Subject: Fifth wheel hitch for pickups with bed sockets

Hello,

We sell towing gear to owners of large caravans. Many now drive pickups with four mounting sockets in the bed. They want a fifth wheel trailer hitch that drops into the sockets and comes out again when they need the bed. We expect to sell 1,500 a year.

The sockets stand 750 mm apart across the truck and 330 mm along it, within 1 mm. Each passes a 1 in shank with a 38 mm long cross pin, and holds the pin after a quarter turn. The pin is 12.7 mm thick at the rear and 9.5 mm at the front. It bears 15.6 mm (rear) or 17.2 mm (front) below the socket's top, give or take 1.5 mm. The front sockets have a 38 mm locating bore. The wheel arches are 1,300 mm apart, and nothing may reach past them, even during release.

Trailers have the 2 in SAE J700 kingpin, weigh up to 10,000 kg and put 24 kN on the hitch. Pulling or braking adds 22 kN along the truck. Nothing may bend permanently, even with both together.

The driver backs up and the hitch must lock by itself. Release is one-handed from the driver's side, with 250 N at most. It stays open until the trailer has gone, and one knock or tug must not open it. On rough ground it must pitch 10° and roll 4° each way.

Trucks and trailers differ. The trailer's plate should ride 350 to 520 mm above the sockets, adjustable over at least 50 mm in steps of 40 mm or less. The kingpin's place should move at least 80 mm along the bed.

Taking it out should need no tools, and no lift above 60 kg for two people or 25 kg for one. It lives outdoors, in rain and road salt.

We aim for a works cost of $600, with no more than $30,000 of tooling in all.

Regards

**Design reasoning**

## What the trailer does to the bed

I rate the hitch above the brief: 11,340 kg, 26.7 kN down, and 25 kN along the truck (11,340 kg × 0.22 g = 24.5 kN). Braking is the worst overturning case. It acts on the kingpin's shoulder, up to 456 mm above the sockets, so each rear socket is pulled up with 25 × 456 / 330 / 2 = 17 kN when no pin weight helps.

## Choices that shape the hitch

| Choice | Taken | Alternative | Why it loses |
|---|---|---|---|
| Support | One column on four splayed legs | A frame over each foot, head between | At 24 kN a 750 mm span bends with 4.5 kN m; my 450 mm rocker sees 2.7. Height is also set at two places |
| Tilting | Separate pitch and roll axes | One ball joint | A ball also lets the head turn, so the throat leaves the kingpin's path |
| Lock | C-shaped jaw that turns round the neck | Bar across the throat | A 25 mm square bar is strong enough (22 kN × 52 mm / 4 gives 110 MPa) and simpler, but touches the round neck on a line |
| Jaw drive | Rack, constant 55 mm arm | Crank and rod | For the same stroke and turn, a 68 mm crank has only a 31 mm arm at both ends |
| Plate parts | Laser cut, folded, welded | Pressings or castings | $30,000 over 1,500 hitches is $20 each; dies for this many shapes don't fit in that |

## Four legs, one column

Two feet carry the sockets' fittings. Four 57.15 × 4 mm tubes rise from them to a welded box. With the column in its rear position, the rear legs take 79% of the pin weight, or 22 kN along each: 22,000 / 668 mm² = 33 MPa.

The column is 88.9 mm square tube with 6.35 mm walls. Two locating plates guide it, with 116 mm between them. At full height braking bends it with 25 kN × 225 mm = 5.6 kN m, about 115 MPa.

Three holes 32 mm apart set the height. One 15.88 mm pin carries it, and its bending is severe: 13.35 kN × 12.7 mm / 393 mm³ = 430 MPa. I therefore buy a grade 8 pin, which yields at about 900 MPa. The plates' windows lie 51 mm off centre, so reversing both plates moves the kingpin 102 mm.

## Pitch and roll without turning

The head hangs on two 25.4 mm pins in open cradles. Each pin carries 13.35 kN down and 12.5 kN along the truck, together 18.3 kN, 22 mm outside the head's wall, which gives 250 MPa against a yield of about 350. The head's walls land on the rocker at 12°, where the kingpin's foot still clears it by 2 mm.

The rocker rolls on a 7/8 in bolt through the column. An 8 mm rubber pad centres it, and its web lands on the column's cap at 5.5°, before the pad is crushed.

## Closing round a 50.8 mm neck

The jaw has three layers. Only the middle ring, bored 52 mm, touches the neck; the outer two are bored 52.6 mm, so their screws carry no towing load. The ring turns in a horseshoe plate that wraps about 290° of it, and pull bears on the 45 mm of width that the throat leaves, with 25,000 / (45 × 8) = 69 MPa. Braking and side loads go into a separate seat with 0.3 mm of play round the shoulder, where the jaw has 1.0 mm.

The incoming kingpin swings a trip lever, which lifts a catch off the jaw. A spring then pulls the rack in and shuts it.

## Opening in two movements

A lug under the handle hooks 5 mm deep behind the head's side wall, so a straight tug is blocked. The driver lifts the handle, then pulls. The first 121 mm of the rack's 122 mm stroke turn the jaw 126° (121 / 55 = 2.2 rad), and the catch holds it open. The spring's rate is 0.67 N/mm, so the stroke adds only about 80 N.

## Holding on to the sockets

Each post drops in and turns 90°. A slotted nut adjusts its grip by 2 mm either way, and a bail pin stops it turning back. Three corners have floating plates; the driver's front corner is the fixed reference. Brass washers fit the front locating bores.

The cross pins sit 13 mm from the posts' ends. That leaves 6.6 mm of steel at the rear: 17 kN over two shear planes of 22 × 6.6 mm is about 60 MPa.

## Pieces and processes

| Pieces | Material | Process | What it asks |
|---|---|---|---|
| Base, rocker and head plates | S355 | Laser, fold, weld, powder | One bend radius per thickness; locating tabs |
| Legs, column | S355 tube | Saw, drill, weld, powder | Plane mitres, vents |
| Head pins, pivot sleeve | S355 | Turn or saw, weld | Masked running faces |
| Release handle | S235 tube | Bend, drill, powder | One radius, straights between bends |
| Rack, bracket, trip lever, post plates | S355 | Laser, fold (rack), zinc | Running play |
| Jaw, catch | 42CrMo4 | Laser, harden, zinc; ring ground | Coarse teeth |
| Posts | 42CrMo4 | Turn, thread, mill, zinc | Square for the handle |
| Brass washers | Brass C360 | Turn, mill | Round slot corners |
| Face plate | 5052 aluminium | Laser, powder | Flat blank |
| Pad, buffer | CR rubber | Steel-rule die | Flat shapes |
| Grip | TPE | Injection mould | One simple tool |

Fasteners, hitch and clevis pins, clips, cotters, bail pins and nylon washers are bought in standard sizes. The springs are coiled to order.

## Order of assembly

1. Weld and coat base, column, rocker and head. The pivot sleeve is welded from inside before the column's cap goes on.
2. Build the jaw round the horseshoe, then add catch, lever, rack, bracket, handle and springs.
3. Screw on the face plate and bolt on the locating plates. Lower in the column, pin it and tighten the set screws.
4. Bolt the rocker over the column.
5. Fit post plates and posts.
6. Lower the head into its cradles and pin it.

## Check against the brief

| Target | Verdict |
|---|---|
| Socket depth ±1.5 mm, position ±1 mm | Met: ±2 mm; floating corners give 1.5 mm along, 2.6 mm across |
| Within the arches, 650 mm from centre | Met: about 590 mm with the handle out, about 600 mm with the head rolled |
| 2 in SAE J700 kingpin | Met: 52 mm jaw for the 50.8 mm neck, 73.6 mm seat for the 73.0 mm shoulder |
| 24 kN down | To be tested; estimate 290 MPa at the rocker's pivot hole at 26.7 kN, yield 355 |
| 22 kN along the truck as well | Missed on present estimates: at my ratings the edge of that hole yields locally, as does the throat's front edge in braking |
| Locks itself, stays open, resists a tug | To be tested |
| Release at 250 N | To be tested; estimated peak 195 N, by one hand on the driver's side grip |
| Pitch 10°, roll 4° | Met: 12° and 5.5° each way |
| Plate height and steps | Met: 402, 434 and 466 mm |
| Move 80 mm along the bed | Met: 102 mm |
| Lifts of 60 and 25 kg | To be weighed; estimates 52 and 20 kg |
| No tools to remove | Met: clips, pins and hand-turned posts |
| Rain and salt | To be tested in salt spray, once the column's rubbing faces are protected |
| $600 works cost, $30,000 of tooling | Not costed; served by folded plate, bought hardware and one small mould, which must all be priced before release |

To cure the miss along the truck, the rocker's doublers and the kingpin seat must be thicker, sized so that neither edge yields at my ratings and then load-tested; this adds weight to both lifts and may call for a longer pivot bolt. The model that follows still has the thin ones, and it can't be released until both are changed.

Some weak spots stay open. The rocker is an open channel, with no reserve at its pivot hole until the doublers grow. The legs' heels stand on plain plate, 86 and 89 mm beyond the sockets; the feet's bending there under both loads has still to be worked out. The nylon washers see 25,000 / 1,154 mm² = 22 MPa, without creep or the tipping from a force 82 mm above the bolt; I must add both, and change to bronze if nylon fails. The column's coat will scuff in its plates, so it needs zinc beneath or wear strips, which aren't in the model yet. The latch is unsealed and needs oil, and its layered jaw has many pieces. At 52 kg the lower part is a heavy lift for two.

design.py (build123d, millimetres) builds the pieces and their assembly, and ends with product, the parts list, where each made piece names the folder of its shop programs. Its other words: bodies: what moves as one, the first standing still; joins: how the copies of a body hold; joints: a tree, each at 0 in the pose drawn; after: joints that move first; holds_by: the pair that keeps a setting, or hand, or load; stops: copies that meet at the end of a range; couples: gears, screws, belts and cables; followers: pushed along until they touch; springs: their two ends; order: each copy with the way it comes from, and how far; show: about six seconds of the product at work; stands: false if it is held, hung or bolted down; mounted: what a wall, door or bench holds; comes_out: pulls right out; bends: pressed aside as the other moves; part_of: the larger machine; carries: the load of its use; yearly: how many are made in a year; spec: the ratings, loads, sizes and flows of such a product. Part 1 of 2:

FILE: design.py
"""Fifth wheel hitch, 11,340 kg, for four bed sockets. +x is the passenger's side, +y the cab."""
from math import acos, asin, atan, atan2, cos, degrees, hypot, pi, radians, sin, sqrt, tan

from build123d import *


SIDES = (-1, 1)
T = 6  # plate, where no other thickness is named
BEND_R = {4: 5, 5: 6, 6: 8, 8: 10}  # inside radius for each thickness of cold-forming plate, S355MC
BASE = (Align.CENTER, Align.CENTER, Align.MIN)
HANGS = (Align.CENTER, Align.CENTER, Align.MAX)

# Inch threads: diameter, pitch
UNC_1_4, UNC_5_16, UNC_3_8 = (6.35, 1.27), (7.94, 1.411), (9.53, 1.588)
UNC_5_8, UNC_7_8, UNS_1 = (15.88, 2.309), (22.22, 2.822), (25.4, 1.814)

M5 = (5, 0.8)
BREAK = 0.5  # chamfer on small turned pieces
FIT = 0.4  # play of cut pieces that slot together

# Feet and posts
POST_X, POST_REAR_Y, POST_FRONT_Y = 375, -72, 258  # the bed's socket pattern
POST_MID_Y = (POST_REAR_Y + POST_FRONT_Y) / 2
FOOT_Z, FOOT_Y, FOOT_L = 43, 106, 610
FOOT_IN, FOOT_OUT = 303, 429  # the flat between the bends
FOOT_TOP = FOOT_Z + T
OPENING_X, OPENING_W, OPENING_L = 367, 56, 180
BRIDGE_T, BRIDGE_W, BRIDGE_L = 4, 68, 32
POST_D, POST_THREAD_Z, SHOULDER_Z, SQUARE, SQUARE_H = 25.4, 54, 88, 16, 4.5
POST_CHAMFER, POST_TAP = 1.2, 18
POST_ADJUST = 2  # the slotted nut lengthens or shortens the grip so much
BRIDGE_Z = SHOULDER_Z - POST_ADJUST - 0.5 - BRIDGE_T
CROSS_Z, CROSS_L, CROSS_REAR_D, CROSS_FRONT_D = 13, 38, 12.7, 9.5  # uplift pushes the cross pin toward the post's end
KEY_D, KEY_L = 26, 41
PLATE_W, PLATE_L = 92, 76
LOWER_T = 8  # lower plates and brass rims
PLATE_HOLES = [(33, -27), (33, 27), (-33, -27), (-33, 27)]  # the front plates have the first three
POST_WASHER_D, POST_WASHER_T, NUT_H, NUT_SLOT = 63.5, 4, 21.8, 7.1
NUT_Z = FOOT_TOP + T + POST_WASHER_T
COTTER_WIRE, COTTER_HOLE = 2.9, 6.5
COTTER_Z = NUT_Z + NUT_H - NUT_SLOT + COTTER_HOLE / 2 + POST_ADJUST
LEVER_T, LEVER_L, BAIL_Z = 5, 145, 3  # post handle and bail pin
BRASS_D, BRASS_RIM_D, BRASS_SPIGOT, BRASS_SLOT = 38, 54, 13, (44, 10.8)

# Box, legs and rear panel
BOX_X, BOX_Y, BOX_Z, BOX_H = 57, 140, 154, 104
BOX_TOP = BOX_Z + BOX_H
END_Y, TAB_H, LOCATOR_T = 97, 14, 5
BOLTS = [(sx * 35, sy * 122) for sy in SIDES for sx in SIDES]
BOLT_HOLE = 17
PIN_Z, PIN_D, PIN_HOLE, CLIP_X = 229, 15.88, 16.5, -79
SET_Y, SET_Z, SET_L, WELD_NUT, WELD_NUT_H = 32, 179, 38.1, 25.4, 13.9
LEG_D, LEG_WALL = 57.15, 4
FRONT_LEG = Vector(BOX_X, 102, 221), Vector(368, 347, FOOT_TOP)
REAR_LEG = Vector(BOX_X, -95, 220), Vector(364, -158, FOOT_TOP)
PANEL_T, PANEL_X, PANEL_H, PANEL_ARCH, FACE_T = 5, 326, 108, 12, 1.5
FACE_SCREWS = [(x, 93) for x in (-126, -42, 42, 126)]
LEAN = degrees(atan((REAR_LEG[0].Y - REAR_LEG[1].Y) / (REAR_LEG[0].Z - FOOT_TOP)))
PANEL_SINK = 6  # its sloping edges meet the rear legs so far below their axes
PANEL_Y = REAR_LEG[1].Y - sqrt(LEG_D ** 2 / 4 - PANEL_SINK ** 2) / cos(radians(LEAN))

# Column and rocker
COLUMN, COLUMN_WALL, COLUMN_R, COLUMN_L, COLUMN_Y, HEIGHT_STEP = 88.9, 6.35, 12.7, 262, 51, 32
COLUMN_PLAY = 0.8  # in the locating plates' windows, whose edges take pull and braking
ROLL_Z, SLEEVE_D, ROLL_HOLE, NYLON_T, STOP_T = 304, 32, 22.6, 1.6, 10
PIVOT_BOLT_L, PIVOT_SHANK = 158.75, 120.65  # ASTM F3125 grade A325: its plain shank runs through both cheeks
HEIGHT_HOLES = [PIN_Z - ROLL_Z - k * HEIGHT_STEP for k in range(3)]
ROCKER_T, ROCKER_X, ROCKER_TOP, ROCKER_DEPTH, ROCKER_TAPER = 8, 206, 344, 68, (71, 18)
ROCKER_Y = COLUMN / 2 + NYLON_T + 0.3 + ROCKER_T  # with room for the coat; the washers are picked to fill what is left
DOUBLER_T, DOUBLER_L, BRACE_T = 5, 130, 4
CHEEK_Y = ROCKER_Y + DOUBLER_T
PAD, PAD_T, PAD_R, PAD_HOLE, PAD_SQUEEZE = 50, 8, 2, 8.4, 1
CAP_L, CAP_W, CAP_T, TROUGH_W, TROUGH_DEPTH = 86, 80, 8, 58, 3
WEB_Z = ROCKER_TOP - ROCKER_T
CAP_TOP = WEB_Z - PAD_T + PAD_SQUEEZE + TROUGH_DEPTH
ROLL_STOP = degrees(asin((WEB_Z - ROLL_Z) / hypot(CAP_L / 2, CAP_TOP - ROLL_Z)) - atan2(CAP_TOP - ROLL_Z, CAP_L / 2))  # the web lands on the cap
UPRIGHT_Y, UPRIGHT_Z, GUSSET_H, UPRIGHT_HOLES = 51, 294, 98, (307, 356)
BRACE_Z, BRACE_TAB, BRACE_TAB_Y = 300, 9, 20
PITCH_Z = 386
CRADLE_R, CRADLE_W, CRADLE_H, CRADLE_CORNER, CLEVIS_Z, CLEVIS_HOLE = 13, 38, 39, 10, 19.5, 13.2
PIVOT_D, PIVOT_IN, PIVOT_L, PIVOT_CHAMFER = 25.4, 165, 85, 1
CLEVIS_CLIP, CLIP_ANGLES = 44, (66, 100)

# Head, measured from the middle between its pivot pins, which lies on the kingpin's axis
TILT = 12
HEAD_X, HEAD_Y, HEAD_TOP, WALL_CORNER = 203, 129, 51, 35
ROCKER_R = BEND_R[ROCKER_T] + ROCKER_T
WALL_DROP = ((PITCH_Z - ROCKER_TOP + ROCKER_R) * cos(radians(TILT))
             - (ROCKER_Y - ROCKER_R) * sin(radians(TILT)) - ROCKER_R)  # the walls land on the rocker at full tilt
THROAT, SEAT_D, JAW_BORE = 76, 73.6, 52  # SAE J700 kingpin: shoulder 73.0 x 35, neck 50.8, flange 71.4, 84 long
SEAT_T, SEAT_X, SEAT_LEG = 8, 62, 64
RAMP, RAMP_L, RAMP_ROOT = 9, 66, (44, 183)
SHOE_T, SHOE_Z, SHOE_FRONT, SHOE_BORE, SHOE_THROAT = 8, -2, 78, 100.8, 52
SHOE_X = HEAD_X - T - FIT / 2
RIB_T, RIB_Y, RIB_GAP, RIB_NOTCH = 15, 62, 48, 10
CROSS_T, SILL_Z, SILL_H = 8, -35, 26  # thickness and depth
FUNNEL_T, FUNNEL_X, FUNNEL_L, FUNNEL_FLARE, FUNNEL_SLOPE = 5, 42, 47, 39, 16
HANDLE_D, HANDLE_WALL, HANDLE_R, HANDLE_Y, HANDLE_Z, HANDLE_PIN_X = 25, 2.5, 38, 107.5, 11, -22
HANDLE_PATH = [(HANDLE_PIN_X + 16, HANDLE_Y, HANDLE_Z), (-222, HANDLE_Y, HANDLE_Z), (-274, 86, 13), (-450, 14, 69), (-450, 169, 69)]
WINDOW_W, WINDOW_H, WINDOW_Z = 28, 38, 11.5
GRIP_D, GRIP_BORE, GRIP_L, GRIP_END = 28.6, 24.3, 103, 2
HOOK_HOLE, HOOK_HOLE_AT, HANDLE_HOLE = 4, 6, 8.2
LUG_GAP, LUG_CATCH, KEEL_END = 2.5, 5, 1.5

# Latch
COVER_D, COVER_T, RING_D, RING_T, GEAR_T, JAW_HOLE = 110, 5, 100, 9.2, 10, 6.6
JAW_RELIEF = 0.6  # cover and gear stand back from the neck, so that the screws carry no towing load
COVER_Z = SHOE_Z + SHOE_T + 0.2
JAW_SCREWS = [(42 * cos(radians(a)), 42 * sin(radians(a))) for a in (-10, 90, 190)]  # outside the kingpin's shoulder
MODULE, TEETH, GAPS, BACKLASH = 5, 22, 9, 0.5
PITCH_R, TOOTH_PITCH = MODULE * TEETH / 2, pi * MODULE
JAW_TURN, STROKE, STEP_R = 126, 122, 78
LATCH_SHORT = 3  # the catch holds the jaw so many degrees short of square: a kingpin that backs out half-way latches it open again
RACK_Z, RACK_END, RACK_FRONT, OVERRUN = -8.6, 173, 87, 12  # the closing rack runs so far into its buffer
RACK_PIN_X, BRACKET_PIN_X, GUIDE_Y = -54, 37, 72.5  # each pin runs in the other piece's slot: 91 apart when shut, 213 when open
GUIDE_D, GUIDE_H, GUIDE_SPIGOT, GUIDE_TAIL, GUIDE_HOLE = 10, T + 0.4, 6, 4, 6.1
BUFFER_T, BUFFER_PIN, BUFFER_HOLE = 6, Vector(188, 32), 5.4
TAB_Y, TAB_L, TAB_TOP = HANDLE_Y - HANDLE_D / 2 - 0.2, 36, HEAD_TOP - T - 0.5
BRACKET_T, BRACKET_X, BRACKET_LEG, BRACKET_SCREW_Y, SPACER_D, SPACER_H, SPACER_BORE = 8, 130, 64, 31, 24, 7, 8.5
BRACKET_Z = SHOE_Z - SPACER_H - BRACKET_T
STUD_AT, STUD_D, STUD_L, STUD_HOLE = Vector(82, -44.5), 12.65, 19.05, 13  # ASME B18.3 shoulder screw
CATCH_T, CATCH_L, CATCH_HUB, CATCH_STOP_R, TAIL_L, TAIL_W, TAIL_ANGLE, TAIL_PIN_R = 12, 38, 13, 22, 70, 16, -30, 30
CATCH_Z = SHOE_Z - 0.3 - CATCH_T
TRIP_L, TRIP_SWING = 50, 45  # square to the throat: the kingpin's flange swings it 35 either way, and passes it before home
TRIP_Z = CATCH_Z - 0.3 - T
HOOK_D, HOOK_NECK, LEVER_PIN_L = 6, 3.5, 16  # DIN 1469 pins that carry the small springs
HOOK_Z = TRIP_Z + T - LEVER_PIN_L + HOOK_NECK
ANCHOR_D, ANCHOR_AT = 8, (185, HANDLE_Y, 24)
SPRINGS = {"Main spring": (2.3, 26, 32, 110), "Catch spring": (0.9, 8, 30, 40), "Lever spring": (0.8, 8, 18, 27)}  # wire, outside, coils, free length


def polar(r, angle):
    return Vector(r * cos(radians(angle)), r * sin(radians(angle)))


SOCKETS = [Pos(s * POST_X, y) for y in (POST_REAR_Y, POST_FRONT_Y) for s in SIDES]
POSTS = [socket * Rot(0, 0, a) for socket, a in zip(SOCKETS, (0, 0, 180, 180))]
BAILS = [post * Pos(0, LEVER_L, SHOULDER_Z + LEVER_T) * Rot(0, 0, a) for post, a in zip(POSTS, (207, -27, -45, 225))]
HEAD = Pos(0, COLUMN_Y, PITCH_Z) * Rot(TILT, 0, 0)
FUNNEL = Pos(0, -HEAD_Y - CROSS_T, SILL_Z - FUNNEL_T * cos(radians(FUNNEL_SLOPE))) * Rot(FUNNEL_SLOPE, 0, 0)
PANEL = Pos(0, PANEL_Y, FOOT_TOP) * Rot(90 - LEAN, 0, 0)
CATCH_HOOKS, TRIP_HOOK, CATCH_ANCHOR = [polar(TAIL_PIN_R, TAIL_ANGLE), polar(31, 100)], Vector(-34, 0), Vector(139, -6)
STOP_ANGLE = TAIL_ANGLE + degrees(asin((TAIL_W + HOOK_D) / 2 / CATCH_STOP_R))
CATCH_STOP = STUD_AT + polar(CATCH_STOP_R, STOP_ANGLE)  # between the catch's tail and its back
CATCH_SWING = degrees(acos((CATCH_HUB + HOOK_D / 2) / CATCH_STOP_R)) - STOP_ANGLE


def fold(start, end, angle, t=T, on=Plane.XY):
    """Adds a bend to the left of the edge from start to end, upward if angle is positive. Gives the flange's plane."""
    start, end = Vector(start), Vector(end)
    edge = Plane(on.location * Plane((start + end) / 2, x_dir=end - start, z_dir=(0, 0, 1)).location)
    half, centre = (end - start).length / 2, t + BEND_R[t] if angle > 0 else -BEND_R[t]
    section = Wire.make_polygon([edge.from_local_coords(p) for p in ((-half, 0, 0), (half, 0, 0), (half, 0, t), (-half, 0, t))])
    revolve(Face(section), Axis(edge.from_local_coords((0, 0, centre)), edge.x_dir * (1 if angle > 0 else -1)), abs(angle))
    return Plane(edge.location * Pos(0, 0, centre) * Rot(angle, 0, 0) * Pos(0, 0, -centre))


def outline(*corners, mirrored=False):
    """A face from corners (x, y) or (x, y, radius); mirrored repeats them across the y axis."""
    if mirrored:
        corners += tuple((-x, *rest) for x, *rest in reversed(corners))
    face = Face(Wire.make_polygon([c[:2] for c in corners]))
    for x, y, radius in (c for c in corners if len(c) == 3):
        face = face.fillet_2d(radius, [face.vertices().sort_by_distance((x, y, 0))[0]])
    return face if face.normal_at().Z > 0 else -face


def flange(length, height, corner):
    return outline((length / 2, 0), (length / 2, height, corner), mirrored=True)


def keyhole(bore, pin_d):
    with BuildSketch() as hole:
        Circle(bore / 2)
        RectangleRounded(pin_d + 1.3, KEY_L, 2)
    return hole.sketch


# Base


def make_foot(side):
    """Origin: underside, between the two posts."""
    rear, front, mid = POST_REAR_Y - POST_MID_Y, POST_FRONT_Y - POST_MID_Y, FOOT_Y - POST_MID_Y
    with BuildPart() as foot:
        with BuildSketch():
            with Locations((side * ((FOOT_IN + FOOT_OUT) / 2 - POST_X), mid)):
                Rectangle(FOOT_OUT - FOOT_IN, FOOT_L)
            with Locations((side * (OPENING_X - POST_X), 0)):
                RectangleRounded(OPENING_W, OPENING_L, 15, mode=Mode.SUBTRACT)
            with Locations((0, rear)):
                add(keyhole(KEY_D + 6, CROSS_REAR_D + 4), mode=Mode.SUBTRACT)
            with Locations((0, front)):
                add(keyhole(KEY_D + 6, CROSS_FRONT_D + 4) if side > 0 else keyhole(KEY_D, CROSS_FRONT_D), mode=Mode.SUBTRACT)
            with Locations([(x, rear + y) for x, y in PLATE_HOLES] + [(x, front + y) for x, y in PLATE_HOLES[:3] if side > 0]):
                SlotOverall(14, 11, mode=Mode.SUBTRACT)  # the post plates float
            with Locations([(side * (heel.X - POST_X), heel.Y - POST_MID_Y) for _, heel in (FRONT_LEG, REAR_LEG)]):
                Circle(4, mode=Mode.SUBTRACT)  # the legs' vents
        extrude(amount=T)
        for x, way, angle, height in ((FOOT_OUT, side, 90, 15), (FOOT_IN, -side, 31, 19)):
            x = side * (x - POST_X)
            with BuildSketch(fold((x, mid + way * FOOT_L / 2), (x, mid - way * FOOT_L / 2), angle)):
                add(flange(FOOT_L, height, 13))
            extrude(amount=T)
    return foot.part


def make_lock_bridge():
    half, holes_x = BRIDGE_W / 2 - BRIDGE_T - BEND_R[BRIDGE_T], POST_X - OPENING_X
    holes_y = POST_FRONT_Y - POST_MID_Y - LEVER_L
    with BuildPart() as bridge:
        with BuildSketch():
            Rectangle(2 * half, BRIDGE_L)
            with Locations((holes_x, 0)):
                RectangleRounded(22, 2 * holes_y + 22, 9)
            with Locations([(holes_x, s * holes_y) for s in SIDES]):
                Circle(4.5, mode=Mode.SUBTRACT)
        extrude(amount=BRIDGE_T)
        for s in SIDES:
            with BuildSketch(fold((s * half, s * BRIDGE_L / 2), (s * half, -s * BRIDGE_L / 2), -90, BRIDGE_T)):
                Rectangle(BRIDGE_L, BRIDGE_Z - FOOT_TOP - BEND_R[BRIDGE_T], align=(Align.CENTER, Align.MIN))
            extrude(amount=BRIDGE_T)
    return bridge.part


def leg_plane(leg, side):
    """z runs down the leg from the box; x is turned so that mitre and bevel share the flat cut at the foot."""
    top, heel = (Vector(side * p.X, p.Y, p.Z) for p in leg)
    return Plane(Plane(top, x_dir=(heel - top).cross(Vector(0, 0, 1)), z_dir=heel - top).location * Rot(0, 0, 45))


def leg_cuts(leg, side):
    """The box's wall and the foot's face, in the leg's own coordinates."""
    plane = leg_plane(leg, side)
    wall, foot = (plane.to_local_coords(plane.origin + Vector(n)) for n in ((side, 0, 0), (0, 0, 1)))
    return Plane((0, 0, 0), z_dir=wall), Plane((0, 0, (leg[1] - leg[0]).length), z_dir=foot)


def make_leg(leg, side):
    with BuildPart() as tube:
        with BuildSketch():
            Circle(LEG_D / 2)
            Circle(LEG_D / 2 - LEG_WALL, mode=Mode.SUBTRACT)
        extrude(amount=600, both=True)
        for cut in leg_cuts(leg, side):
            split(bisect_by=cut)
    return tube.part


def make_side_wall():
    with BuildPart() as wall:
        with BuildSketch():
            Rectangle(2 * BOX_Y, BOX_H, align=(Align.CENTER, Align.MIN))
            with Locations([(s * COLUMN_Y, PIN_Z - BOX_Z) for s in SIDES]):
                Circle(PIN_HOLE / 2, mode=Mode.SUBTRACT)
            with Locations([(s * SET_Y, SET_Z - BOX_Z) for s in SIDES]):
                Rectangle(WELD_NUT + FIT, WELD_NUT + FIT, mode=Mode.SUBTRACT)
            with Locations([(s * (END_Y + T / 2), SET_Z - BOX_Z) for s in SIDES]):
                Rectangle(T + FIT, TAB_H + FIT, mode=Mode.SUBTRACT)
        extrude(amount=T)
    return wall.part


def make_end_wall():
    with BuildPart() as wall:
        with BuildSketch():
            Rectangle(2 * (BOX_X - T), BOX_H, align=(Align.CENTER, Align.MIN))
            with Locations((0, SET_Z - BOX_Z)):
                Rectangle(2 * BOX_X - 1, TAB_H)
            with Locations([(0, z - BOX_Z) for z in (SET_Z, PIN_Z)]):
                Rectangle(WELD_NUT + FIT, WELD_NUT + FIT, mode=Mode.SUBTRACT)
        extrude(amount=T)
    return wall.part


def box_openings():
    """The column's way through the box, and the holes of the plate bolts."""
    with BuildSketch() as openings:
        RectangleRounded(COLUMN + 6, 2 * END_Y, 6)
        with Locations(BOLTS):
            Circle(BOLT_HOLE / 2)
    return openings.sketch


def make_top_frame():
    with BuildPart() as frame:
        with BuildSketch():
            RectangleRounded(2 * BOX_X, 2 * BOX_Y, 6)
            add(box_openings(), mode=Mode.SUBTRACT)
        extrude(amount=T)
    return frame.part


def make_deck():
    """The box's floor; its wings are notched to the legs."""
    front, rear = (top + (heel - top) * ((top.Z - BOX_Z) / (top.Z - heel.Z)) for top, heel in (FRONT_LEG, REAR_LEG))
    back = PANEL_Y + PANEL_H * sin(radians(LEAN))
    with BuildPart() as deck:
        with BuildSketch():
            with BuildLine():
                Polyline((176, -84), (rear.X, rear.Y), (140, rear.Y), (140, back), (0, back), (0, front.Y), (front.X, front.Y), (182, 158))
                ThreePointArc((182, 158), (126, 30), (176, -84))
            make_face()
            for centre, (top, heel) in ((front, FRONT_LEG), (rear, REAR_LEG)):
                way = (heel - top).normalized()
                with Locations((centre.X, centre.Y)):
                    Ellipse(LEG_D / 2 / -way.Z + FIT / 2, (LEG_D + FIT) / 2, rotation=degrees(atan(way.Y / way.X)), mode=Mode.SUBTRACT)
            with Locations((96, 25)):
                SlotOverall(140, 22, rotation=90, mode=Mode.SUBTRACT)
            mirror(about=Plane.YZ)
            add(box_openings(), mode=Mode.SUBTRACT)
        extrude(amount=T)
    return deck.part


def make_rear_panel():
    top, heel = (Plane(PANEL).to_local_coords(p) for p in REAR_LEG)
    rise = (top.Y - heel.Y) / (heel.X - top.X)
    heel -= Vector(0, PANEL_SINK * hypot(1, rise))
    with BuildPart() as panel:
        with BuildSketch():
            add(outline((290, PANEL_ARCH, 8), (309, 0), (PANEL_X, 0), (PANEL_X, heel.Y + (heel.X - PANEL_X) * rise),
                        (heel.X - (PANEL_H - heel.Y) / rise, PANEL_H), mirrored=True))
            with Locations(FACE_SCREWS):
                Circle(M5[0] / 2, mode=Mode.SUBTRACT)
        extrude(amount=PANEL_T)
    return panel.part


def make_face_plate():
    with BuildPart() as plate:
        with BuildSketch():
            add(outline((314, PANEL_ARCH + 7, 1), (177, PANEL_H - 7, 3), mirrored=True))
            with Locations(FACE_SCREWS):
                Circle(2.75, mode=Mode.SUBTRACT)
        extrude(amount=FACE_T)
    return plate.part


def make_locating_plate():
    half = BOX_X + 1
    with BuildPart() as plate:
        with BuildSketch():
            Rectangle(2 * half, 2 * BOX_Y)
            with Locations((0, COLUMN_Y + COLUMN_PLAY / 2)):  # the end set screws push the column against the rear edge
                RectangleRounded(COLUMN + COLUMN_PLAY, COLUMN + COLUMN_PLAY, 10, mode=Mode.SUBTRACT)
            with Locations(BOLTS):
                Circle(BOLT_HOLE / 2, mode=Mode.SUBTRACT)
        extrude(amount=LOCATOR_T)
        for s in SIDES:
            with BuildSketch(fold((s * half, s * BOX_Y), (s * half, -s * BOX_Y), -45, LOCATOR_T)):
                add(flange(2 * BOX_Y, 24, 12))
            extrude(amount=LOCATOR_T)
    return plate.part


# Posts


def make_post(pin_d):
    with BuildPart() as post:
        Cylinder(POST_D / 2, SHOULDER_Z, align=BASE)
        chamfer(post.edges().filter_by(GeomType.CIRCLE), POST_CHAMFER)
        with Locations((0, 0, SHOULDER_Z)):
            Box(SQUARE, SQUARE, SQUARE_H, align=BASE)
        with Locations((0, 0, SHOULDER_Z + SQUARE_H)):
            Hole(UNC_1_4[0] / 2, POST_TAP)
            Hole((UNC_1_4[0] - UNC_1_4[1]) / 2, POST_TAP + 2)
        with Locations(Pos(0, 0, CROSS_Z) * Rot(0, 90, 0)):
            Hole(pin_d / 2)
        with Locations(Pos(0, 0, COTTER_Z) * Rot(90, 0, 0)):
            Hole(COTTER_HOLE / 2)
    return post.part


def make_post_handle():
    with BuildPart() as handle:
        with BuildSketch():
            Circle(17)
            SlotCenterPoint((0, LEVER_L / 2), (0, LEVER_L), 24)
            Rectangle(SQUARE + FIT, SQUARE + FIT, mode=Mode.SUBTRACT)
            with Locations((0, LEVER_L)):
                Circle(4.5, mode=Mode.SUBTRACT)
        extrude(amount=LEVER_T)
    return handle.part

def make_post_plate(front, lower):
    """A pair sandwiches the foot; the lower one is tapped. At the front, one corner makes way for the leg."""
    x, y = PLATE_W / 2, PLATE_L / 2
    corner = [(-x + 34, y, 10), (-x, y - 30, 10)] if front else [(-x, y, 10)]
    with BuildPart() as plate:
        with BuildSketch():
            add(outline((-x, -y, 10), (x, -y, 10), (x, y, 10), *corner))
            if front and lower:
                Circle((BRASS_RIM_D + FIT) / 2, mode=Mode.SUBTRACT)
            else:
                add(keyhole(KEY_D, CROSS_FRONT_D if front else CROSS_REAR_D), mode=Mode.SUBTRACT)
            with Locations(PLATE_HOLES[:3] if front else PLATE_HOLES):
                Circle(UNC_5_16[0] / 2 if lower else 4.3, mode=Mode.SUBTRACT)
        extrude(amount=LOWER_T if lower else T)
    return plate.part


def make_thick_washer():
    return make_ring(KEY_D, POST_WASHER_D, T + POST_WASHER_T)


def make_brass_washer():
    """Origin: under the rim. The spigot presses into the bed's socket."""
    with BuildPart() as washer:
        Cylinder(BRASS_RIM_D / 2, LOWER_T, align=BASE)
        Cylinder(BRASS_D / 2, BRASS_SPIGOT, align=HANGS)
        Hole(KEY_D / 2)
        with BuildSketch():
            SlotOverall(*BRASS_SLOT, rotation=90)
        extrude(amount=BRASS_SPIGOT, both=True, mode=Mode.SUBTRACT)
    return washer.part


# Column and rocker


def make_column():
    """Origin: on the roll axis."""
    with BuildPart() as column:
        with BuildSketch(Plane.XY.offset(CAP_TOP - CAP_T - ROLL_Z)):
            RectangleRounded(COLUMN, COLUMN, COLUMN_R)
            RectangleRounded(COLUMN - 2 * COLUMN_WALL, COLUMN - 2 * COLUMN_WALL, COLUMN_R - COLUMN_WALL, mode=Mode.SUBTRACT)
        extrude(amount=-COLUMN_L)
        with Locations(Rot(90, 0, 0)):
            Hole(SLEEVE_D / 2)
        with Locations([Pos(0, 0, z) * Rot(0, 90, 0) for z in HEIGHT_HOLES]):
            Hole(PIN_HOLE / 2)
    return column.part


def make_pivot_sleeve():
    """Flush with the column's faces; it is welded from inside, before the cap goes on."""
    return make_ring(ROLL_HOLE, SLEEVE_D, COLUMN)


def make_cap_blank():
    with BuildPart() as blank:
        with BuildSketch():
            RectangleRounded(CAP_L, CAP_W, 10)
            Circle(14, mode=Mode.SUBTRACT)  # clears the pad's screw
        extrude(amount=CAP_T)
    return blank.part


def make_column_cap():
    """The pad lies in the trough. The two shoulders stop the roll before it is crushed."""
    with BuildPart() as cap:
        add(make_cap_blank())
        with Locations((0, 0, CAP_T)):
            Box(TROUGH_W, CAP_W, TROUGH_DEPTH, align=HANGS, mode=Mode.SUBTRACT)
    return cap.part


def make_rocker_channel():
    """The flanges run on past the web until they meet the uprights' bends, and are welded there down their whole height."""
    half, depth, bend = ROCKER_Y - ROCKER_R, ROCKER_DEPTH - ROCKER_R, T + BEND_R[T]
    reach = bend - sqrt(bend ** 2 - (ROCKER_Y - ROCKER_T - UPRIGHT_Y + bend) ** 2)
    with BuildPart() as channel:
        with BuildSketch():
            Rectangle(2 * ROCKER_X, 2 * half)
            with GridLocations(140, 0, 3, 1):
                Circle(UNC_5_16[0] / 2, mode=Mode.SUBTRACT)
        extrude(amount=ROCKER_T)
        for s in SIDES:
            with BuildSketch(fold((-s * ROCKER_X, s * half), (s * ROCKER_X, s * half), -90, ROCKER_T)):
                add(outline((ROCKER_X, 0), (ROCKER_X + reach, reach), (ROCKER_X + reach, depth - ROCKER_TAPER[1]),
                            (ROCKER_X - ROCKER_TAPER[0], depth), mirrored=True))
                with Locations((0, ROCKER_TOP - ROCKER_R - ROLL_Z)):
                    Circle(ROLL_HOLE / 2, mode=Mode.SUBTRACT)
            extrude(amount=ROCKER_T)
    return channel.part


def make_rocker_brace():
    """Closes the channel's end from below. Its two tabs locate the upright."""
    with BuildPart() as brace:
        with BuildSketch():
            Rectangle(hypot(*ROCKER_TAPER), 2 * (ROCKER_Y - ROCKER_T) - 0.3, align=(Align.MAX, Align.CENTER))
            with Locations([(0, s * BRACE_TAB_Y) for s in SIDES]):
                Rectangle(2 * (T - 1), BRACE_TAB)
        extrude(amount=BRACE_T)
    return brace.part


def make_doubler():
    """Gives the channel back the section that its pivot hole takes. Origin: on the roll axis."""
    low, high = ROCKER_TOP - ROCKER_DEPTH - ROLL_Z + 1, ROCKER_TOP - ROCKER_R - ROLL_Z - 1
    with BuildPart() as doubler:
        with BuildSketch():
            add(outline((14, low, 10), (26, -13, 10), (DOUBLER_L / 2, -12, 5), (DOUBLER_L / 2, 4, 5), (36, high, 10), mirrored=True))  # clears the plate bolts
            Circle(ROLL_HOLE / 2, mode=Mode.SUBTRACT)
        extrude(amount=DOUBLER_T)
    return doubler.part


def make_bolt_stop():
    """Keeps the pivot bolt's head from turning."""
    with BuildPart() as stop:
        Box(16, 22, STOP_T, align=BASE)
    return stop.part


def make_upright():
    """Origin: on the pitch axis, on the face that meets the channel."""
    half, low = UPRIGHT_Y - T - BEND_R[T], UPRIGHT_Z - PITCH_Z
    high = low + GUSSET_H
    with BuildPart() as upright:
        with BuildSketch():
            add(outline((half, low), (half, high), (half - 4, CRADLE_H - 11, 4), (CRADLE_R + T, CRADLE_H - 6), mirrored=True))
            with Locations((0, CRADLE_H)):
                SlotCenterToCenter(2 * CRADLE_H, 2 * (CRADLE_R + T) + FIT, rotation=90, mode=Mode.SUBTRACT)
            with Locations([(0, z - PITCH_Z) for z in UPRIGHT_HOLES]):
                Circle(3, mode=Mode.SUBTRACT)
            with Locations([(s * BRACE_TAB_Y, BRACE_Z - FIT / 2 - PITCH_Z) for s in SIDES]):
                Rectangle(BRACE_TAB + FIT, BRACE_T + 2, align=(Align.CENTER, Align.MIN), mode=Mode.SUBTRACT)
        extrude(amount=T)
        for s in SIDES:
            ends = [(s * half, high), (s * half, low)][::s]
            with BuildSketch(fold(*ends, 90)):
                foot = s * GUSSET_H / 2
                add(outline((-foot, 0), (foot, 0), (foot, 22), (foot - s * 51, 22), (-foot, 2)))
            extrude(amount=T)
    return upright.part


def make_cradle():
    """Origin: on the pitch axis."""
    with BuildPart() as cradle:
        with BuildSketch(Plane.YZ):
            with Locations((0, CRADLE_H)):
                SlotCenterToCenter(2 * CRADLE_H, 2 * (CRADLE_R + T), rotation=90)
                SlotCenterToCenter(2 * CRADLE_H, 2 * CRADLE_R, rotation=90, mode=Mode.SUBTRACT)
        extrude(amount=CRADLE_W / 2, both=True)
        split(bisect_by=Plane.XY.offset(CRADLE_H), keep=Keep.BOTTOM)
        fillet(cradle.edges().group_by(Axis.Z)[-1].filter_by(Axis.Y), CRADLE_CORNER)
        with Locations(Pos(0, 0, CLEVIS_Z) * Rot(90, 0, 0)):
            Hole(CLEVIS_HOLE / 2)
    return cradle.part


def make_pad():
    with BuildPart() as pad:
        with BuildSketch():
            RectangleRounded(PAD, PAD, PAD_R)
            Circle(PAD_HOLE / 2, mode=Mode.SUBTRACT)
        extrude(amount=PAD_T)
    return pad.part


# Head


def make_top_plate():
    half, wall_top = HEAD_X - T - BEND_R[T], HEAD_TOP - T - BEND_R[T]
    root = -HEAD_Y - 3
    with BuildPart() as plate:
        with BuildSketch():
            add(outline((half, HEAD_Y), (half, -HEAD_Y), (RAMP_ROOT[1], -HEAD_Y), (RAMP_ROOT[1], root), mirrored=True))
            Circle(THROAT / 2, mode=Mode.SUBTRACT)
            add(outline((THROAT / 2, 0), (THROAT / 2, root + 10), (RAMP_ROOT[0], root), mirrored=True), mode=Mode.SUBTRACT)
        extrude(amount=T)
        for s in SIDES:
            with BuildSketch(fold((s * half, s * HEAD_Y), (s * half, -s * HEAD_Y), -90)):
                add(flange(2 * HEAD_Y, wall_top + WALL_DROP, WALL_CORNER))
                with Locations((0, wall_top)):
                    Circle((PIVOT_D + FIT) / 2, mode=Mode.SUBTRACT)
                with Locations((-s * HANDLE_Y, wall_top - WINDOW_Z)):
                    SlotOverall(WINDOW_H, WINDOW_W, rotation=90, mode=Mode.SUBTRACT)
                with Locations((s * 83, wall_top + 15)):
                    Circle(5, mode=Mode.SUBTRACT)
            extrude(amount=T)
            w = s * (RAMP_ROOT[1] - RAMP_ROOT[0]) / 2
            with BuildSketch(fold(*[(s * x, root) for x in RAMP_ROOT][::-s], -RAMP)):
                add(outline((w, 0), (w - s * 40, RAMP_L, 12), (-w + s * 44, RAMP_L, 12), (-w + s * 15, 32, 120), (-w, 0)))
            extrude(amount=T)
    return plate.part


def make_kingpin_seat():
    """Guides and stops the kingpin's shoulder with 0.3 of play, where the jaw has 1.0: backing in, braking and side loads never touch the jaw."""
    with BuildPart() as seat:
        with BuildSketch():
            add(outline((SEAT_X, RIB_Y - RIB_T), (SEAT_X, -SEAT_LEG, 10), mirrored=True))
            Circle(SEAT_D / 2, mode=Mode.SUBTRACT)
            add(outline((SEAT_D / 2, 0), (SEAT_D / 2, 16 - SEAT_LEG), (THROAT / 2 + 1, -SEAT_LEG), mirrored=True), mode=Mode.SUBTRACT)
        extrude(amount=SEAT_T)
    return seat.part


def make_horseshoe():
    """Carries the jaw and backs the rack. Its turned-up rear edges are cross ribs."""
    bend = SHOE_T + BEND_R[SHOE_T]
    rear, rib = bend - HEAD_Y, HEAD_TOP - T - SHOE_Z - bend
    with BuildPart() as shoe:
        with BuildSketch() as shape:
            add(outline((SHOE_X, rear), (SHOE_X, SHOE_FRONT), mirrored=True))
            Circle(SHOE_BORE / 2, mode=Mode.SUBTRACT)
            add(outline((SHOE_THROAT / 2, 0), (SHOE_THROAT / 2, -62), (RIB_GAP, rear), mirrored=True), mode=Mode.SUBTRACT)
            fillet(shape.vertices().filter_by(lambda v: v.Y < 0 and abs(hypot(v.X, v.Y) - SHOE_BORE / 2) < 0.01), 4)
            with Locations([(s * SHOE_X, 0) for s in SIDES]):
                Rectangle(2 * (SHOE_X - PIVOT_IN), PIVOT_D + FIT, mode=Mode.SUBTRACT)
            with Locations(STUD_AT):
                Circle(UNC_3_8[0] / 2, mode=Mode.SUBTRACT)
            with Locations(CATCH_STOP, CATCH_ANCHOR, BUFFER_PIN):
                Circle(HOOK_D / 2, mode=Mode.SUBTRACT)
            with Locations([(s * BRACKET_X, BRACKET_SCREW_Y) for s in SIDES]):
                Circle(UNC_5_16[0] / 2, mode=Mode.SUBTRACT)
        extrude(amount=SHOE_T)
        for s in SIDES:
            w = s * (SHOE_X - RIB_GAP) / 2
            with BuildSketch(fold(*[(s * RIB_GAP, rear), (s * SHOE_X, rear)][::-s], 90, SHOE_T)):
                add(outline((w, 0), (w, rib), (-w + s * 9, rib), (-w, rib - 9), (-w, 0)))
            extrude(amount=SHOE_T)
    return shoe.part


def make_front_rib():
    """Stands on the horseshoe. The jaw's cover slides in and turns under its notch."""
    foot, top, notch = SHOE_Z + SHOE_T, HEAD_TOP - T, COVER_D / 2 + 4
    with BuildPart() as rib:
        with BuildSketch():
            add(outline((notch, foot + RIB_NOTCH, 5), (notch, foot), (SHOE_X, foot), (SHOE_X, top - 9), (SHOE_X - 9, top), mirrored=True))
            with Locations((ANCHOR_AT[0], ANCHOR_AT[2])):
                Circle(ANCHOR_D / 2, mode=Mode.SUBTRACT)
        extrude(amount=RIB_T)
    return rib.part


def make_cross_wall():
    gap = FUNNEL_X - 1
    with BuildPart() as wall:
        with BuildSketch():
            add(outline((62, SILL_Z - SILL_H, 20), (160, -22, 3), (160, 28, 3), (gap, 28, 3), (gap, SILL_Z, 8), mirrored=True))
        extrude(amount=CROSS_T)
    return wall.part


def make_funnel():
    """A sloping floor and two upright cheeks, which reach from the cross wall to the ramps."""
    flare, slope = radians(FUNNEL_FLARE), radians(FUNNEL_SLOPE)
    near, far = (FUNNEL_X, -7), (FUNNEL_X + FUNNEL_L * cos(slope) * tan(flare), -7 - FUNNEL_L)
    with BuildPart() as funnel:
        with BuildSketch():
            add(outline((near[0] - 8, 0), near, far, mirrored=True))
        extrude(amount=FUNNEL_T)
        for s in SIDES:
            cheek = fold(*[(s * x, y) for x, y in (near, far)][::s], degrees(acos(sin(slope) * sin(flare))), FUNNEL_T)
            upright = Plane(FUNNEL * cheek.location)
            half = hypot(far[0] - near[0], FUNNEL_L) / 2

            def corner(y, z, face):
                """Where the cheek's outer (0) or inner (FUNNEL_T) face passes the head's y and z."""
                point = upright.offset(face).intersect(Axis((0, y, z), (1, 0, 0)))
                return tuple(upright.to_local_coords(point))[:2]

            front, mouth = -HEAD_Y - CROSS_T, -HEAD_Y - CROSS_T - FUNNEL_L
            ramp = [HEAD_TOP - T - 0.1 + (y + HEAD_Y + 3.6) * tan(radians(RAMP)) for y in (front - 3.2, mouth - 3.2)]
            with BuildSketch(cheek):
                add(outline((s * half, 0), corner(mouth, ramp[1], 0), corner(front, ramp[0], 0), corner(front, SILL_Z + 12, 0), (-s * half, 0)))
            extrude(amount=FUNNEL_T)
    return funnel.part


def make_pivot_pin():
    with BuildPart() as pin:
        Cylinder(PIVOT_D / 2, PIVOT_L, align=BASE)
        chamfer(pin.edges().filter_by(GeomType.CIRCLE), PIVOT_CHAMFER)
    return pin.part


# Latch pieces


def jaw_openings(bore, screw_d):
    """The mouth, facing the tailgate as when the jaw is open, and the screw holes."""
    with BuildSketch() as openings:
        Circle(bore / 2)
        add(outline((bore / 2, 0), (bore / 2, -44), (bore / 2 + 6, -62), mirrored=True))
        with Locations(JAW_SCREWS):
            Circle(screw_d / 2)
    return openings.sketch


def make_jaw_layer(bore, outside, t):
    with BuildPart() as layer:
        with BuildSketch() as shape:
            Circle(outside / 2)
            add(jaw_openings(bore, JAW_HOLE), mode=Mode.SUBTRACT)
            fillet(shape.vertices().filter_by(lambda v: v.Y < 0 and abs(hypot(v.X, v.Y) - outside / 2) < 0.01), 2)
        extrude(amount=t)
    return layer.part


def make_jaw_cover():
    return make_jaw_layer(JAW_BORE + JAW_RELIEF, COVER_D, COVER_T)


def on_nose(r):
    """From the stud to where the arc of the catch's nose lies r from the jaw's axis."""
    aside = acos((STUD_AT.length ** 2 + CATCH_L ** 2 - r ** 2) / (2 * STUD_AT.length * CATCH_L))
    return polar(CATCH_L, degrees(atan2(-STUD_AT.Y, -STUD_AT.X) - aside))


def tooth_gap():
    """One gap of the 20 degree involute, about the +y axis."""
    base, pressure = PITCH_R * cos(radians(20)), radians(20)
    radii = (base, PITCH_R + 1, PITCH_R + MODULE + 0.5)
    half = [degrees((TOOTH_PITCH + BACKLASH) / 4 / PITCH_R + tan(acos(base / r)) - acos(base / r) - tan(pressure) + pressure) for r in radii]
    root = PITCH_R - 1.25 * MODULE
    with BuildSketch() as gap:
        with BuildLine():
            for s in SIDES:
                ThreePointArc(*[polar(r, 90 + s * a) for r, a in zip(radii, half)])
                Line(polar(root, 90 + s * half[0]), polar(base, 90 + s * half[0]))
            Line(*[polar(root, 90 + s * half[0]) for s in SIDES])
            Line(*[polar(radii[2], 90 + s * half[2]) for s in SIDES])
        make_face()
        fillet(gap.vertices().group_by(Axis.Y)[0], 1.2)
    return gap.sketch


def make_jaw_gear():
    """Teeth for the rack, and a rising rim that ends in the catch's step."""
    tip = PITCH_R + MODULE
    step = [(STUD_AT + on_nose(r)).rotate(Axis.Z, LATCH_SHORT) for r in (STEP_R, tip + 5, tip - 1)]
    with BuildPart() as gear:
        with BuildSketch() as shape:
            with BuildLine():
                ThreePointArc(polar(tip, 78), polar((tip + STEP_R) / 2, 38), step[0])
                ThreePointArc(*step)
                ThreePointArc(step[2], polar(tip - 1, -45), polar(tip, -90))
                ThreePointArc(polar(tip, -90), polar(tip, 180), polar(tip, 78))
            make_face()
            fillet([shape.vertices().sort_by_distance(corner)[0] for corner in step[::2]], 1)
            with Locations([Rot(0, 0, k * 360 / TEETH) for k in range(GAPS)]):
                add(tooth_gap(), mode=Mode.SUBTRACT)
            add(jaw_openings(JAW_BORE + JAW_RELIEF, UNC_1_4[0]), mode=Mode.SUBTRACT)
            fillet(shape.vertices().filter_by(lambda v: v.Y < -48 and abs(v.X) < 31), 2)
        extrude(amount=GEAR_T)
    return gear.part


def guide_slot(start, end):
    """For a guide pin that runs from start to end."""
    return Pos((start + end) / 2, GUIDE_Y) * SlotOverall(end - start + GUIDE_D, GUIDE_D + FIT, mode=Mode.PRIVATE)


def make_rack():
    """Origin: under the jaw's axis, with the jaw shut. The tab slides under the top plate, which takes the handle's upward pull."""
    root, tip, edge = PITCH_R + 1.25 * MODULE, PITCH_R - 0.8 * MODULE, TAB_Y - T - BEND_R[T]  # stub teeth, which clear the jaw's ring
    half = [(TOOTH_PITCH - BACKLASH) / 4 + (y - PITCH_R) * tan(radians(20)) for y in (root, tip)]
    start, tab_foot = RACK_PIN_X - GUIDE_D, RACK_Z + T + BEND_R[T]
    with BuildPart() as rack:
        with BuildSketch():
            add(outline((start, root, 4), (RACK_END, root, 2), (RACK_END, RACK_FRONT, 2), (20, RACK_FRONT), (8, edge), (start, edge, 4)))
            with Locations([(radians(JAW_TURN) * PITCH_R - k * TOOTH_PITCH, 0) for k in range(GAPS)]):
                add(outline((half[0], root), (half[1], tip, 1), mirrored=True))
            add(guide_slot(BRACKET_PIN_X - OVERRUN, BRACKET_PIN_X + STROKE), mode=Mode.SUBTRACT)
            with Locations((RACK_PIN_X, GUIDE_Y)):
                Circle(GUIDE_HOLE / 2, mode=Mode.SUBTRACT)
        extrude(amount=T)
        with BuildSketch(fold(*[(HANDLE_PIN_X + s * TAB_L / 2, edge) for s in SIDES], 90)):
            add(flange(TAB_L, TAB_TOP - tab_foot, 8))
            with Locations((0, HANDLE_Z - tab_foot)):
                Circle(UNC_1_4[0] / 2, mode=Mode.SUBTRACT)
        extrude(amount=T)
    return rack.part


def make_bracket():
    """Holds the rack and its buffer up to the horseshoe, on two spacers."""
    back, heel = PITCH_R + MODULE + 1.5, BRACKET_SCREW_Y - 14
    inner, outer, end = BRACKET_X - BRACKET_LEG / 2, BRACKET_X + BRACKET_LEG / 2, SHOE_X - 2
    with BuildPart() as bracket:
        with BuildSketch():
            add(outline((inner, back, 12), (inner, heel, 8), (outer, heel, 8), (outer, back, 8), (end, back, 4), (end, RACK_FRONT, 4), mirrored=True))
            add(guide_slot(RACK_PIN_X - STROKE - 1, RACK_PIN_X + OVERRUN), mode=Mode.SUBTRACT)
            with Locations((BRACKET_PIN_X, GUIDE_Y)):
                Circle(GUIDE_HOLE / 2, mode=Mode.SUBTRACT)
            with Locations([(s * BRACKET_X, BRACKET_SCREW_Y) for s in SIDES]):
                Circle(4.5, mode=Mode.SUBTRACT)  # the play sets the mesh
        extrude(amount=BRACKET_T)
    return bracket.part


def make_bracket_spacer():
    return make_ring(SPACER_BORE, SPACER_D, SPACER_H)


def buffer_corners():
    """From the side wall, whose seam is welded from above here, to the rack's end, which the main spring presses 0.5 into it."""
    return [(x, y, 2) for x, y in ((RACK_END - 0.5, BUFFER_PIN.Y - 10), (HEAD_X - T, BUFFER_PIN.Y - 10), (HEAD_X - T, RACK_FRONT), (RACK_END - 0.5, RACK_FRONT))]


def make_buffer():
    with BuildPart() as buffer:
        with BuildSketch():
            add(outline(*buffer_corners()))
            with Locations(BUFFER_PIN):
                Circle(BUFFER_HOLE / 2, mode=Mode.SUBTRACT)
        extrude(amount=BUFFER_T)
    return buffer.part


def make_guide_pin():
    """Also the trip pin. Its spigot ends inside the plate, and is plug welded flush."""
    with BuildPart() as pin:
        Cylinder(GUIDE_D / 2, GUIDE_H, align=BASE)
        Cylinder(GUIDE_SPIGOT / 2, GUIDE_TAIL, align=HANGS)
        chamfer([pin.edges().sort_by(Axis.Z)[k] for k in (0, -1)], BREAK)
    return pin.part


def make_catch():
    """The nose is an arc about the stud, so the jaw's push doesn't lift it. The tail is a thumb tab that shuts the jaw by hand, well clear of it."""
    corner, back = on_nose(PITCH_R + MODULE + 1), Vector(CATCH_HUB, sqrt(CATCH_L ** 2 - CATCH_HUB ** 2))
    with BuildPart() as catch:
        with BuildSketch() as shape:
            with BuildLine():
                ThreePointArc(back, (0, CATCH_L), corner)
                Polyline(corner, polar(CATCH_HUB - 1, 140), (CATCH_HUB, 0), back)
            make_face()
            Circle(CATCH_HUB)
            SlotCenterPoint(polar(TAIL_L / 2, TAIL_ANGLE), polar(TAIL_L, TAIL_ANGLE), TAIL_W)
            roots = polar(CATCH_HUB, 140), (CATCH_HUB, 2), polar(CATCH_HUB, -68)
            fillet([shape.vertices().sort_by_distance(p)[0] for p in (corner, back, *roots)], 1)
            Circle(STUD_HOLE / 2, mode=Mode.SUBTRACT)
            with Locations(CATCH_HOOKS):
                Circle(HOOK_D / 2, mode=Mode.SUBTRACT)
        extrude(amount=CATCH_T)
    return catch.part

def make_trip_lever():
    """Its nose is no wider than the trip pin, so a kingpin on a lube plate swings it no further.
    One finger drives the catch by its tail pin; the other ends the lever's idle swing."""
    finger, lean = 10, degrees(acos((CATCH_HUB - GUIDE_D / 2) / TRIP_L))
    nose, clear = Vector(-TRIP_L, 0), degrees(asin((finger + HOOK_D) / 2 / TAIL_PIN_R))
    with BuildPart() as lever:
        with BuildSketch():
            with BuildLine():
                flanks = [Line(polar(CATCH_HUB, 180 + s * lean), nose + polar(GUIDE_D / 2, 180 + s * lean)) for s in SIDES]
                ThreePointArc(flanks[0] @ 0, (CATCH_HUB, 0), flanks[1] @ 0)
                ThreePointArc(flanks[0] @ 1, (-TRIP_L - GUIDE_D / 2, 0), flanks[1] @ 1)
            make_face()
            for angle in (TAIL_ANGLE + clear, TAIL_ANGLE - TRIP_SWING - clear):
                SlotCenterPoint(polar(TAIL_PIN_R / 2, angle), polar(TAIL_PIN_R, angle), finger)
            Circle(STUD_HOLE / 2, mode=Mode.SUBTRACT)
            with Locations(TRIP_HOOK):
                Circle(HOOK_D / 2, mode=Mode.SUBTRACT)
            with Locations(nose):
                Circle(GUIDE_HOLE / 2, mode=Mode.SUBTRACT)
        extrude(amount=T)
    return lever.part


def make_release_handle():
    """In the head's coordinates."""
    with BuildPart() as handle:
        with BuildLine() as path:
            FilletPolyline(HANDLE_PATH, radius=HANDLE_R)
        with BuildSketch(Plane(HANDLE_PATH[0], z_dir=(-1, 0, 0))):
            Circle(HANDLE_D / 2)
            Circle(HANDLE_D / 2 - HANDLE_WALL, mode=Mode.SUBTRACT)
        sweep(path=path.wire())  # the inner end is left round
        with Locations(Pos(HANDLE_PIN_X, HANDLE_Y, HANDLE_Z) * Rot(90, 0, 0)):
            Hole(HANDLE_HOLE / 2, HANDLE_D)
        with Locations((HANDLE_PATH[0][0] - HOOK_HOLE_AT, HANDLE_Y, HANDLE_Z)):
            Cylinder(HOOK_HOLE / 2, HANDLE_D, align=HANGS, mode=Mode.SUBTRACT)  # the spring pulls below the pin, which keeps the lug down
    return handle.part


def make_handle_lug():
    """Origin: under the tube at the wall's inner face. The toe rests on the window's sill.
    The keel tapers, so that the grip sinks into line with the handle's pin as it is pulled."""
    r = WINDOW_W / 2
    toe = HANDLE_Z - HANDLE_D / 2 - (WINDOW_Z - WINDOW_H / 2 + r - sqrt(r * r - T * T / 4))
    tip, tail = -OVERRUN - 2, STROKE + 4
    with BuildPart() as lug:
        with BuildSketch():
            add(outline((tip, 0), (tip, -toe, 1), (LUG_GAP, -toe), (LUG_GAP, -toe - LUG_CATCH), (LUG_GAP + 20, -toe - LUG_CATCH), (tail, -KEEL_END), (tail, 0)))
        extrude(amount=T)
    return lug.part


def make_grip():
    """Origin: inside the closed end."""
    with BuildPart() as grip:
        with Locations((0, 0, GRIP_END)):
            Cylinder(GRIP_D / 2, GRIP_L, align=HANGS)
        fillet(grip.edges().sort_by(Axis.Z)[-1], 3)
        Cylinder(GRIP_BORE / 2, GRIP_L, align=HANGS, mode=Mode.SUBTRACT)
        with Locations([(0, 0, -z) for z in (25, 55, 85)]):
            Torus(GRIP_BORE / 2 + 1, 1.25)  # rings that bite on the tube
    return grip.part


def between(a, b, gap_a, gap_b):
    """The ends of a spring that hangs between two pins."""
    way = (b - a).normalized()
    return a + way * gap_a, b - way * gap_b


def hook(point):
    return point + Vector(0, 0, HOOK_Z)


SPRING_ENDS = {
    "Main spring": between(Vector(ANCHOR_AT), Vector(HANDLE_PATH[0]) - Vector(0, 0, HANDLE_D - HANDLE_WALL) / 2, ANCHOR_D / 2, 1.3),
    "Catch spring": between(hook(CATCH_ANCHOR), hook(STUD_AT + CATCH_HOOKS[0]), HOOK_D / 2, HOOK_D / 2),
    "Lever spring": between(hook(STUD_AT + CATCH_HOOKS[1]), hook(STUD_AT + TRIP_HOOK), HOOK_D / 2, HOOK_D / 2),
}


def make_spring(name):
    (wire, outside, *_), (a, b) = SPRINGS[name], SPRING_ENDS[name]
    return make_ring(outside - 2 * wire, outside, (b - a).length)


def make_ring(bore, outside, height):
    with BuildPart() as ring:
        Cylinder(outside / 2, height, align=BASE)
        Hole(bore / 2)
    return ring.part


# Bought parts


def hexagon(flats, height):
    with BuildPart() as prism:
        Cylinder(flats / sqrt(3) + 0.01, height, align=BASE)
        chamfer(prism.edges().filter_by(GeomType.CIRCLE), flats * 0.06)
        with BuildSketch():
            RegularPolygon(flats / 2, 6, major_radius=False)
        extrude(amount=height, mode=Mode.INTERSECT)
    return prism.part


def make_bolt(thread, length, flats, head):
    with BuildPart() as bolt:
        add(hexagon(flats, head))
        Cylinder(thread[0] / 2, length, align=HANGS)
        chamfer(bolt.edges().sort_by(Axis.Z)[0], thread[1] / 2)
    return bolt.part


def make_nut(thread, flats, height, flange_d=0, slot=0):
    with BuildPart() as nut:
        add(hexagon(flats, height))
        if flange_d:
            Cylinder(flange_d / 2, 3, align=BASE)
        if slot:
            with Locations([Pos(0, 0, height) * Rot(0, 0, a) for a in (0, 60, 120)]):
                Box(slot, 2 * flats, slot, align=HANGS, mode=Mode.SUBTRACT)
        Hole(thread[0] / 2)
    return nut.part


def make_weld_nut():
    with BuildPart() as nut:
        with BuildSketch():
            RectangleRounded(WELD_NUT, WELD_NUT, 3)
            Circle(UNC_5_8[0] / 2, mode=Mode.SUBTRACT)
        extrude(amount=WELD_NUT_H)
    return nut.part


def make_button_screw(d, length, head_d, head, key):
    with BuildPart() as screw:
        Cylinder(head_d / 2, head, align=BASE)
        fillet(screw.edges().sort_by(Axis.Z)[-1], head * 0.8)
        Cylinder(d / 2, length, align=HANGS)
        with BuildSketch(Plane.XY.offset(head)):
            RegularPolygon(key / 2, 6, major_radius=False)
        extrude(amount=-head * 0.65, mode=Mode.SUBTRACT)
    return screw.part


def make_shoulder_screw(thread, thread_l, d, length, head_d, head, key):
    """Origin: at the shoulder."""
    with BuildPart() as screw:
        Cylinder(d / 2, length, align=BASE)
        Cylinder(thread[0] / 2, thread_l, align=HANGS)
        with Locations((0, 0, length)):
            Cylinder(head_d / 2, head, align=BASE)
        with BuildSketch(Plane.XY.offset(length + head)):
            RegularPolygon(key / 2, 6, major_radius=False)
        extrude(amount=-head * 0.55, mode=Mode.SUBTRACT)
    return screw.part


def make_hook_pin(d, length):
    """DIN 1469 grooved pin. Origin: in the neck."""
    with BuildPart() as pin:
        with Locations((0, 0, -HOOK_NECK)):
            Cylinder(d / 2, length, align=BASE)
        with Locations((0, 0, -d / 5)):
            add(make_ring(d * 0.65, d, d / 2.5), mode=Mode.SUBTRACT)
    return pin.part


def make_clevis_pin():
    with BuildPart() as pin:
        Cylinder(8, 4, align=BASE)
        Cylinder(6.3, 50.8, align=HANGS)
        chamfer(pin.edges().sort_by(Axis.Z)[0], 1.2)
        with Locations(Pos(0, 0, -CLEVIS_CLIP) * Rot(0, 90, 0)):
            Hole(2)
    return pin.part


def make_height_pin():
    with BuildPart() as pin:
        with BuildLine() as path:
            FilletPolyline((CLIP_X - 5, 0), (BOX_X + 12, 0), Vector(BOX_X + 12, 0) + polar(65, -45), radius=16)
        with BuildSketch(Plane.YZ.offset(CLIP_X - 5)):
            Circle(PIN_D / 2)
        sweep(path=path.wire())
        with Locations(Pos(CLIP_X - 5, 0, 0) * Rot(0, -90, 0)):
            Cone(PIN_D / 2, 2, 9, align=BASE)
        with Locations(Pos(CLIP_X - 2, 0, 0) * Rot(0, 90, 0)):
            add(make_ring(12, PIN_D + 1, 4), mode=Mode.SUBTRACT)
    return pin.part


def wire_form(corners, radius, d):
    with BuildPart() as wire:
        with BuildLine() as path:
            FilletPolyline(corners, radius=radius)
        with BuildSketch(Plane(corners[0], z_dir=Vector(corners[1]) - Vector(corners[0]))):
            Circle(d / 2)
        sweep(path=path.wire())
    return wire.part


def make_hairpin(wire, straight, seat, loop, legs):
    """The pin lies at the origin. The straight leg passes at y = straight; the other is bowed round the radius seat."""
    r, eye = seat + wire / 2, Vector(-seat - loop - 2 * wire, straight - loop)
    with BuildPart() as clip:
        with BuildLine() as path:
            Line((legs, straight), (eye.X, straight))
            back = JernArc((eye.X, straight), (-1, 0), loop, 225)
            TangentArc(back @ 1, polar(r, 235), tangent=back % 1)
            bow = ThreePointArc(polar(r, 235), polar(r, 270), polar(r, 310))
            TangentArc(bow @ 1, (legs, -0.8 * r), tangent=bow % 1)
        with BuildSketch(Plane((legs, straight, 0), z_dir=(-1, 0, 0))):
            Circle(wire / 2)
        sweep(path=path.wire(), transition=Transition.ROUND)
    return clip.part


def make_cotter_pin():
    """Its legs are spread beyond the nut."""
    with BuildPart() as pin:
        with Locations((0, -24, 0)):
            Torus(4.4, 1.6)
        for s in SIDES:
            add(wire_form([(s * 1.5, -20, 0), (s * 1.5, 16.4, 0), (s * 5.5, 34 + 2 * s, 0)], 6, COTTER_WIRE))
    return pin.part


def make_bail_pin():
    """Origin: under the head."""
    with BuildPart() as pin:
        Cylinder(6, 2 * BAIL_Z, align=BASE)
        Cylinder(3.17, 44, align=HANGS)
        chamfer(pin.edges().sort_by(Axis.Z)[0], 1)
        with Locations(Pos(0, 0, BAIL_Z) * Rot(90, 0, 0)):
            Hole(1.1)
    return pin.part


def make_bail():
    """A double wire that swings in the pin's head and springs over its tip; it points along +x."""
    side = [(0, 0.5, BAIL_Z), (0, 7.4, BAIL_Z), (10, 7.4, BAIL_Z), (44, 4.2, BAIL_Z), (44, 4.2, -38), (-4.2, 4.2, -38)]
    return wire_form(side + [(x, -y, z) for x, y, z in reversed(side)], [1.3, 20, 19, 19, 3, 3, 19, 19, 20, 1.3], 2)


if __name__ == "__main__":
    TO_X, TO_Y, DOWN = {s: Rot(0, 90 * s, 0) for s in SIDES}, {s: Rot(-90 * s, 0, 0) for s in SIDES}, Rot(180, 0, 0)
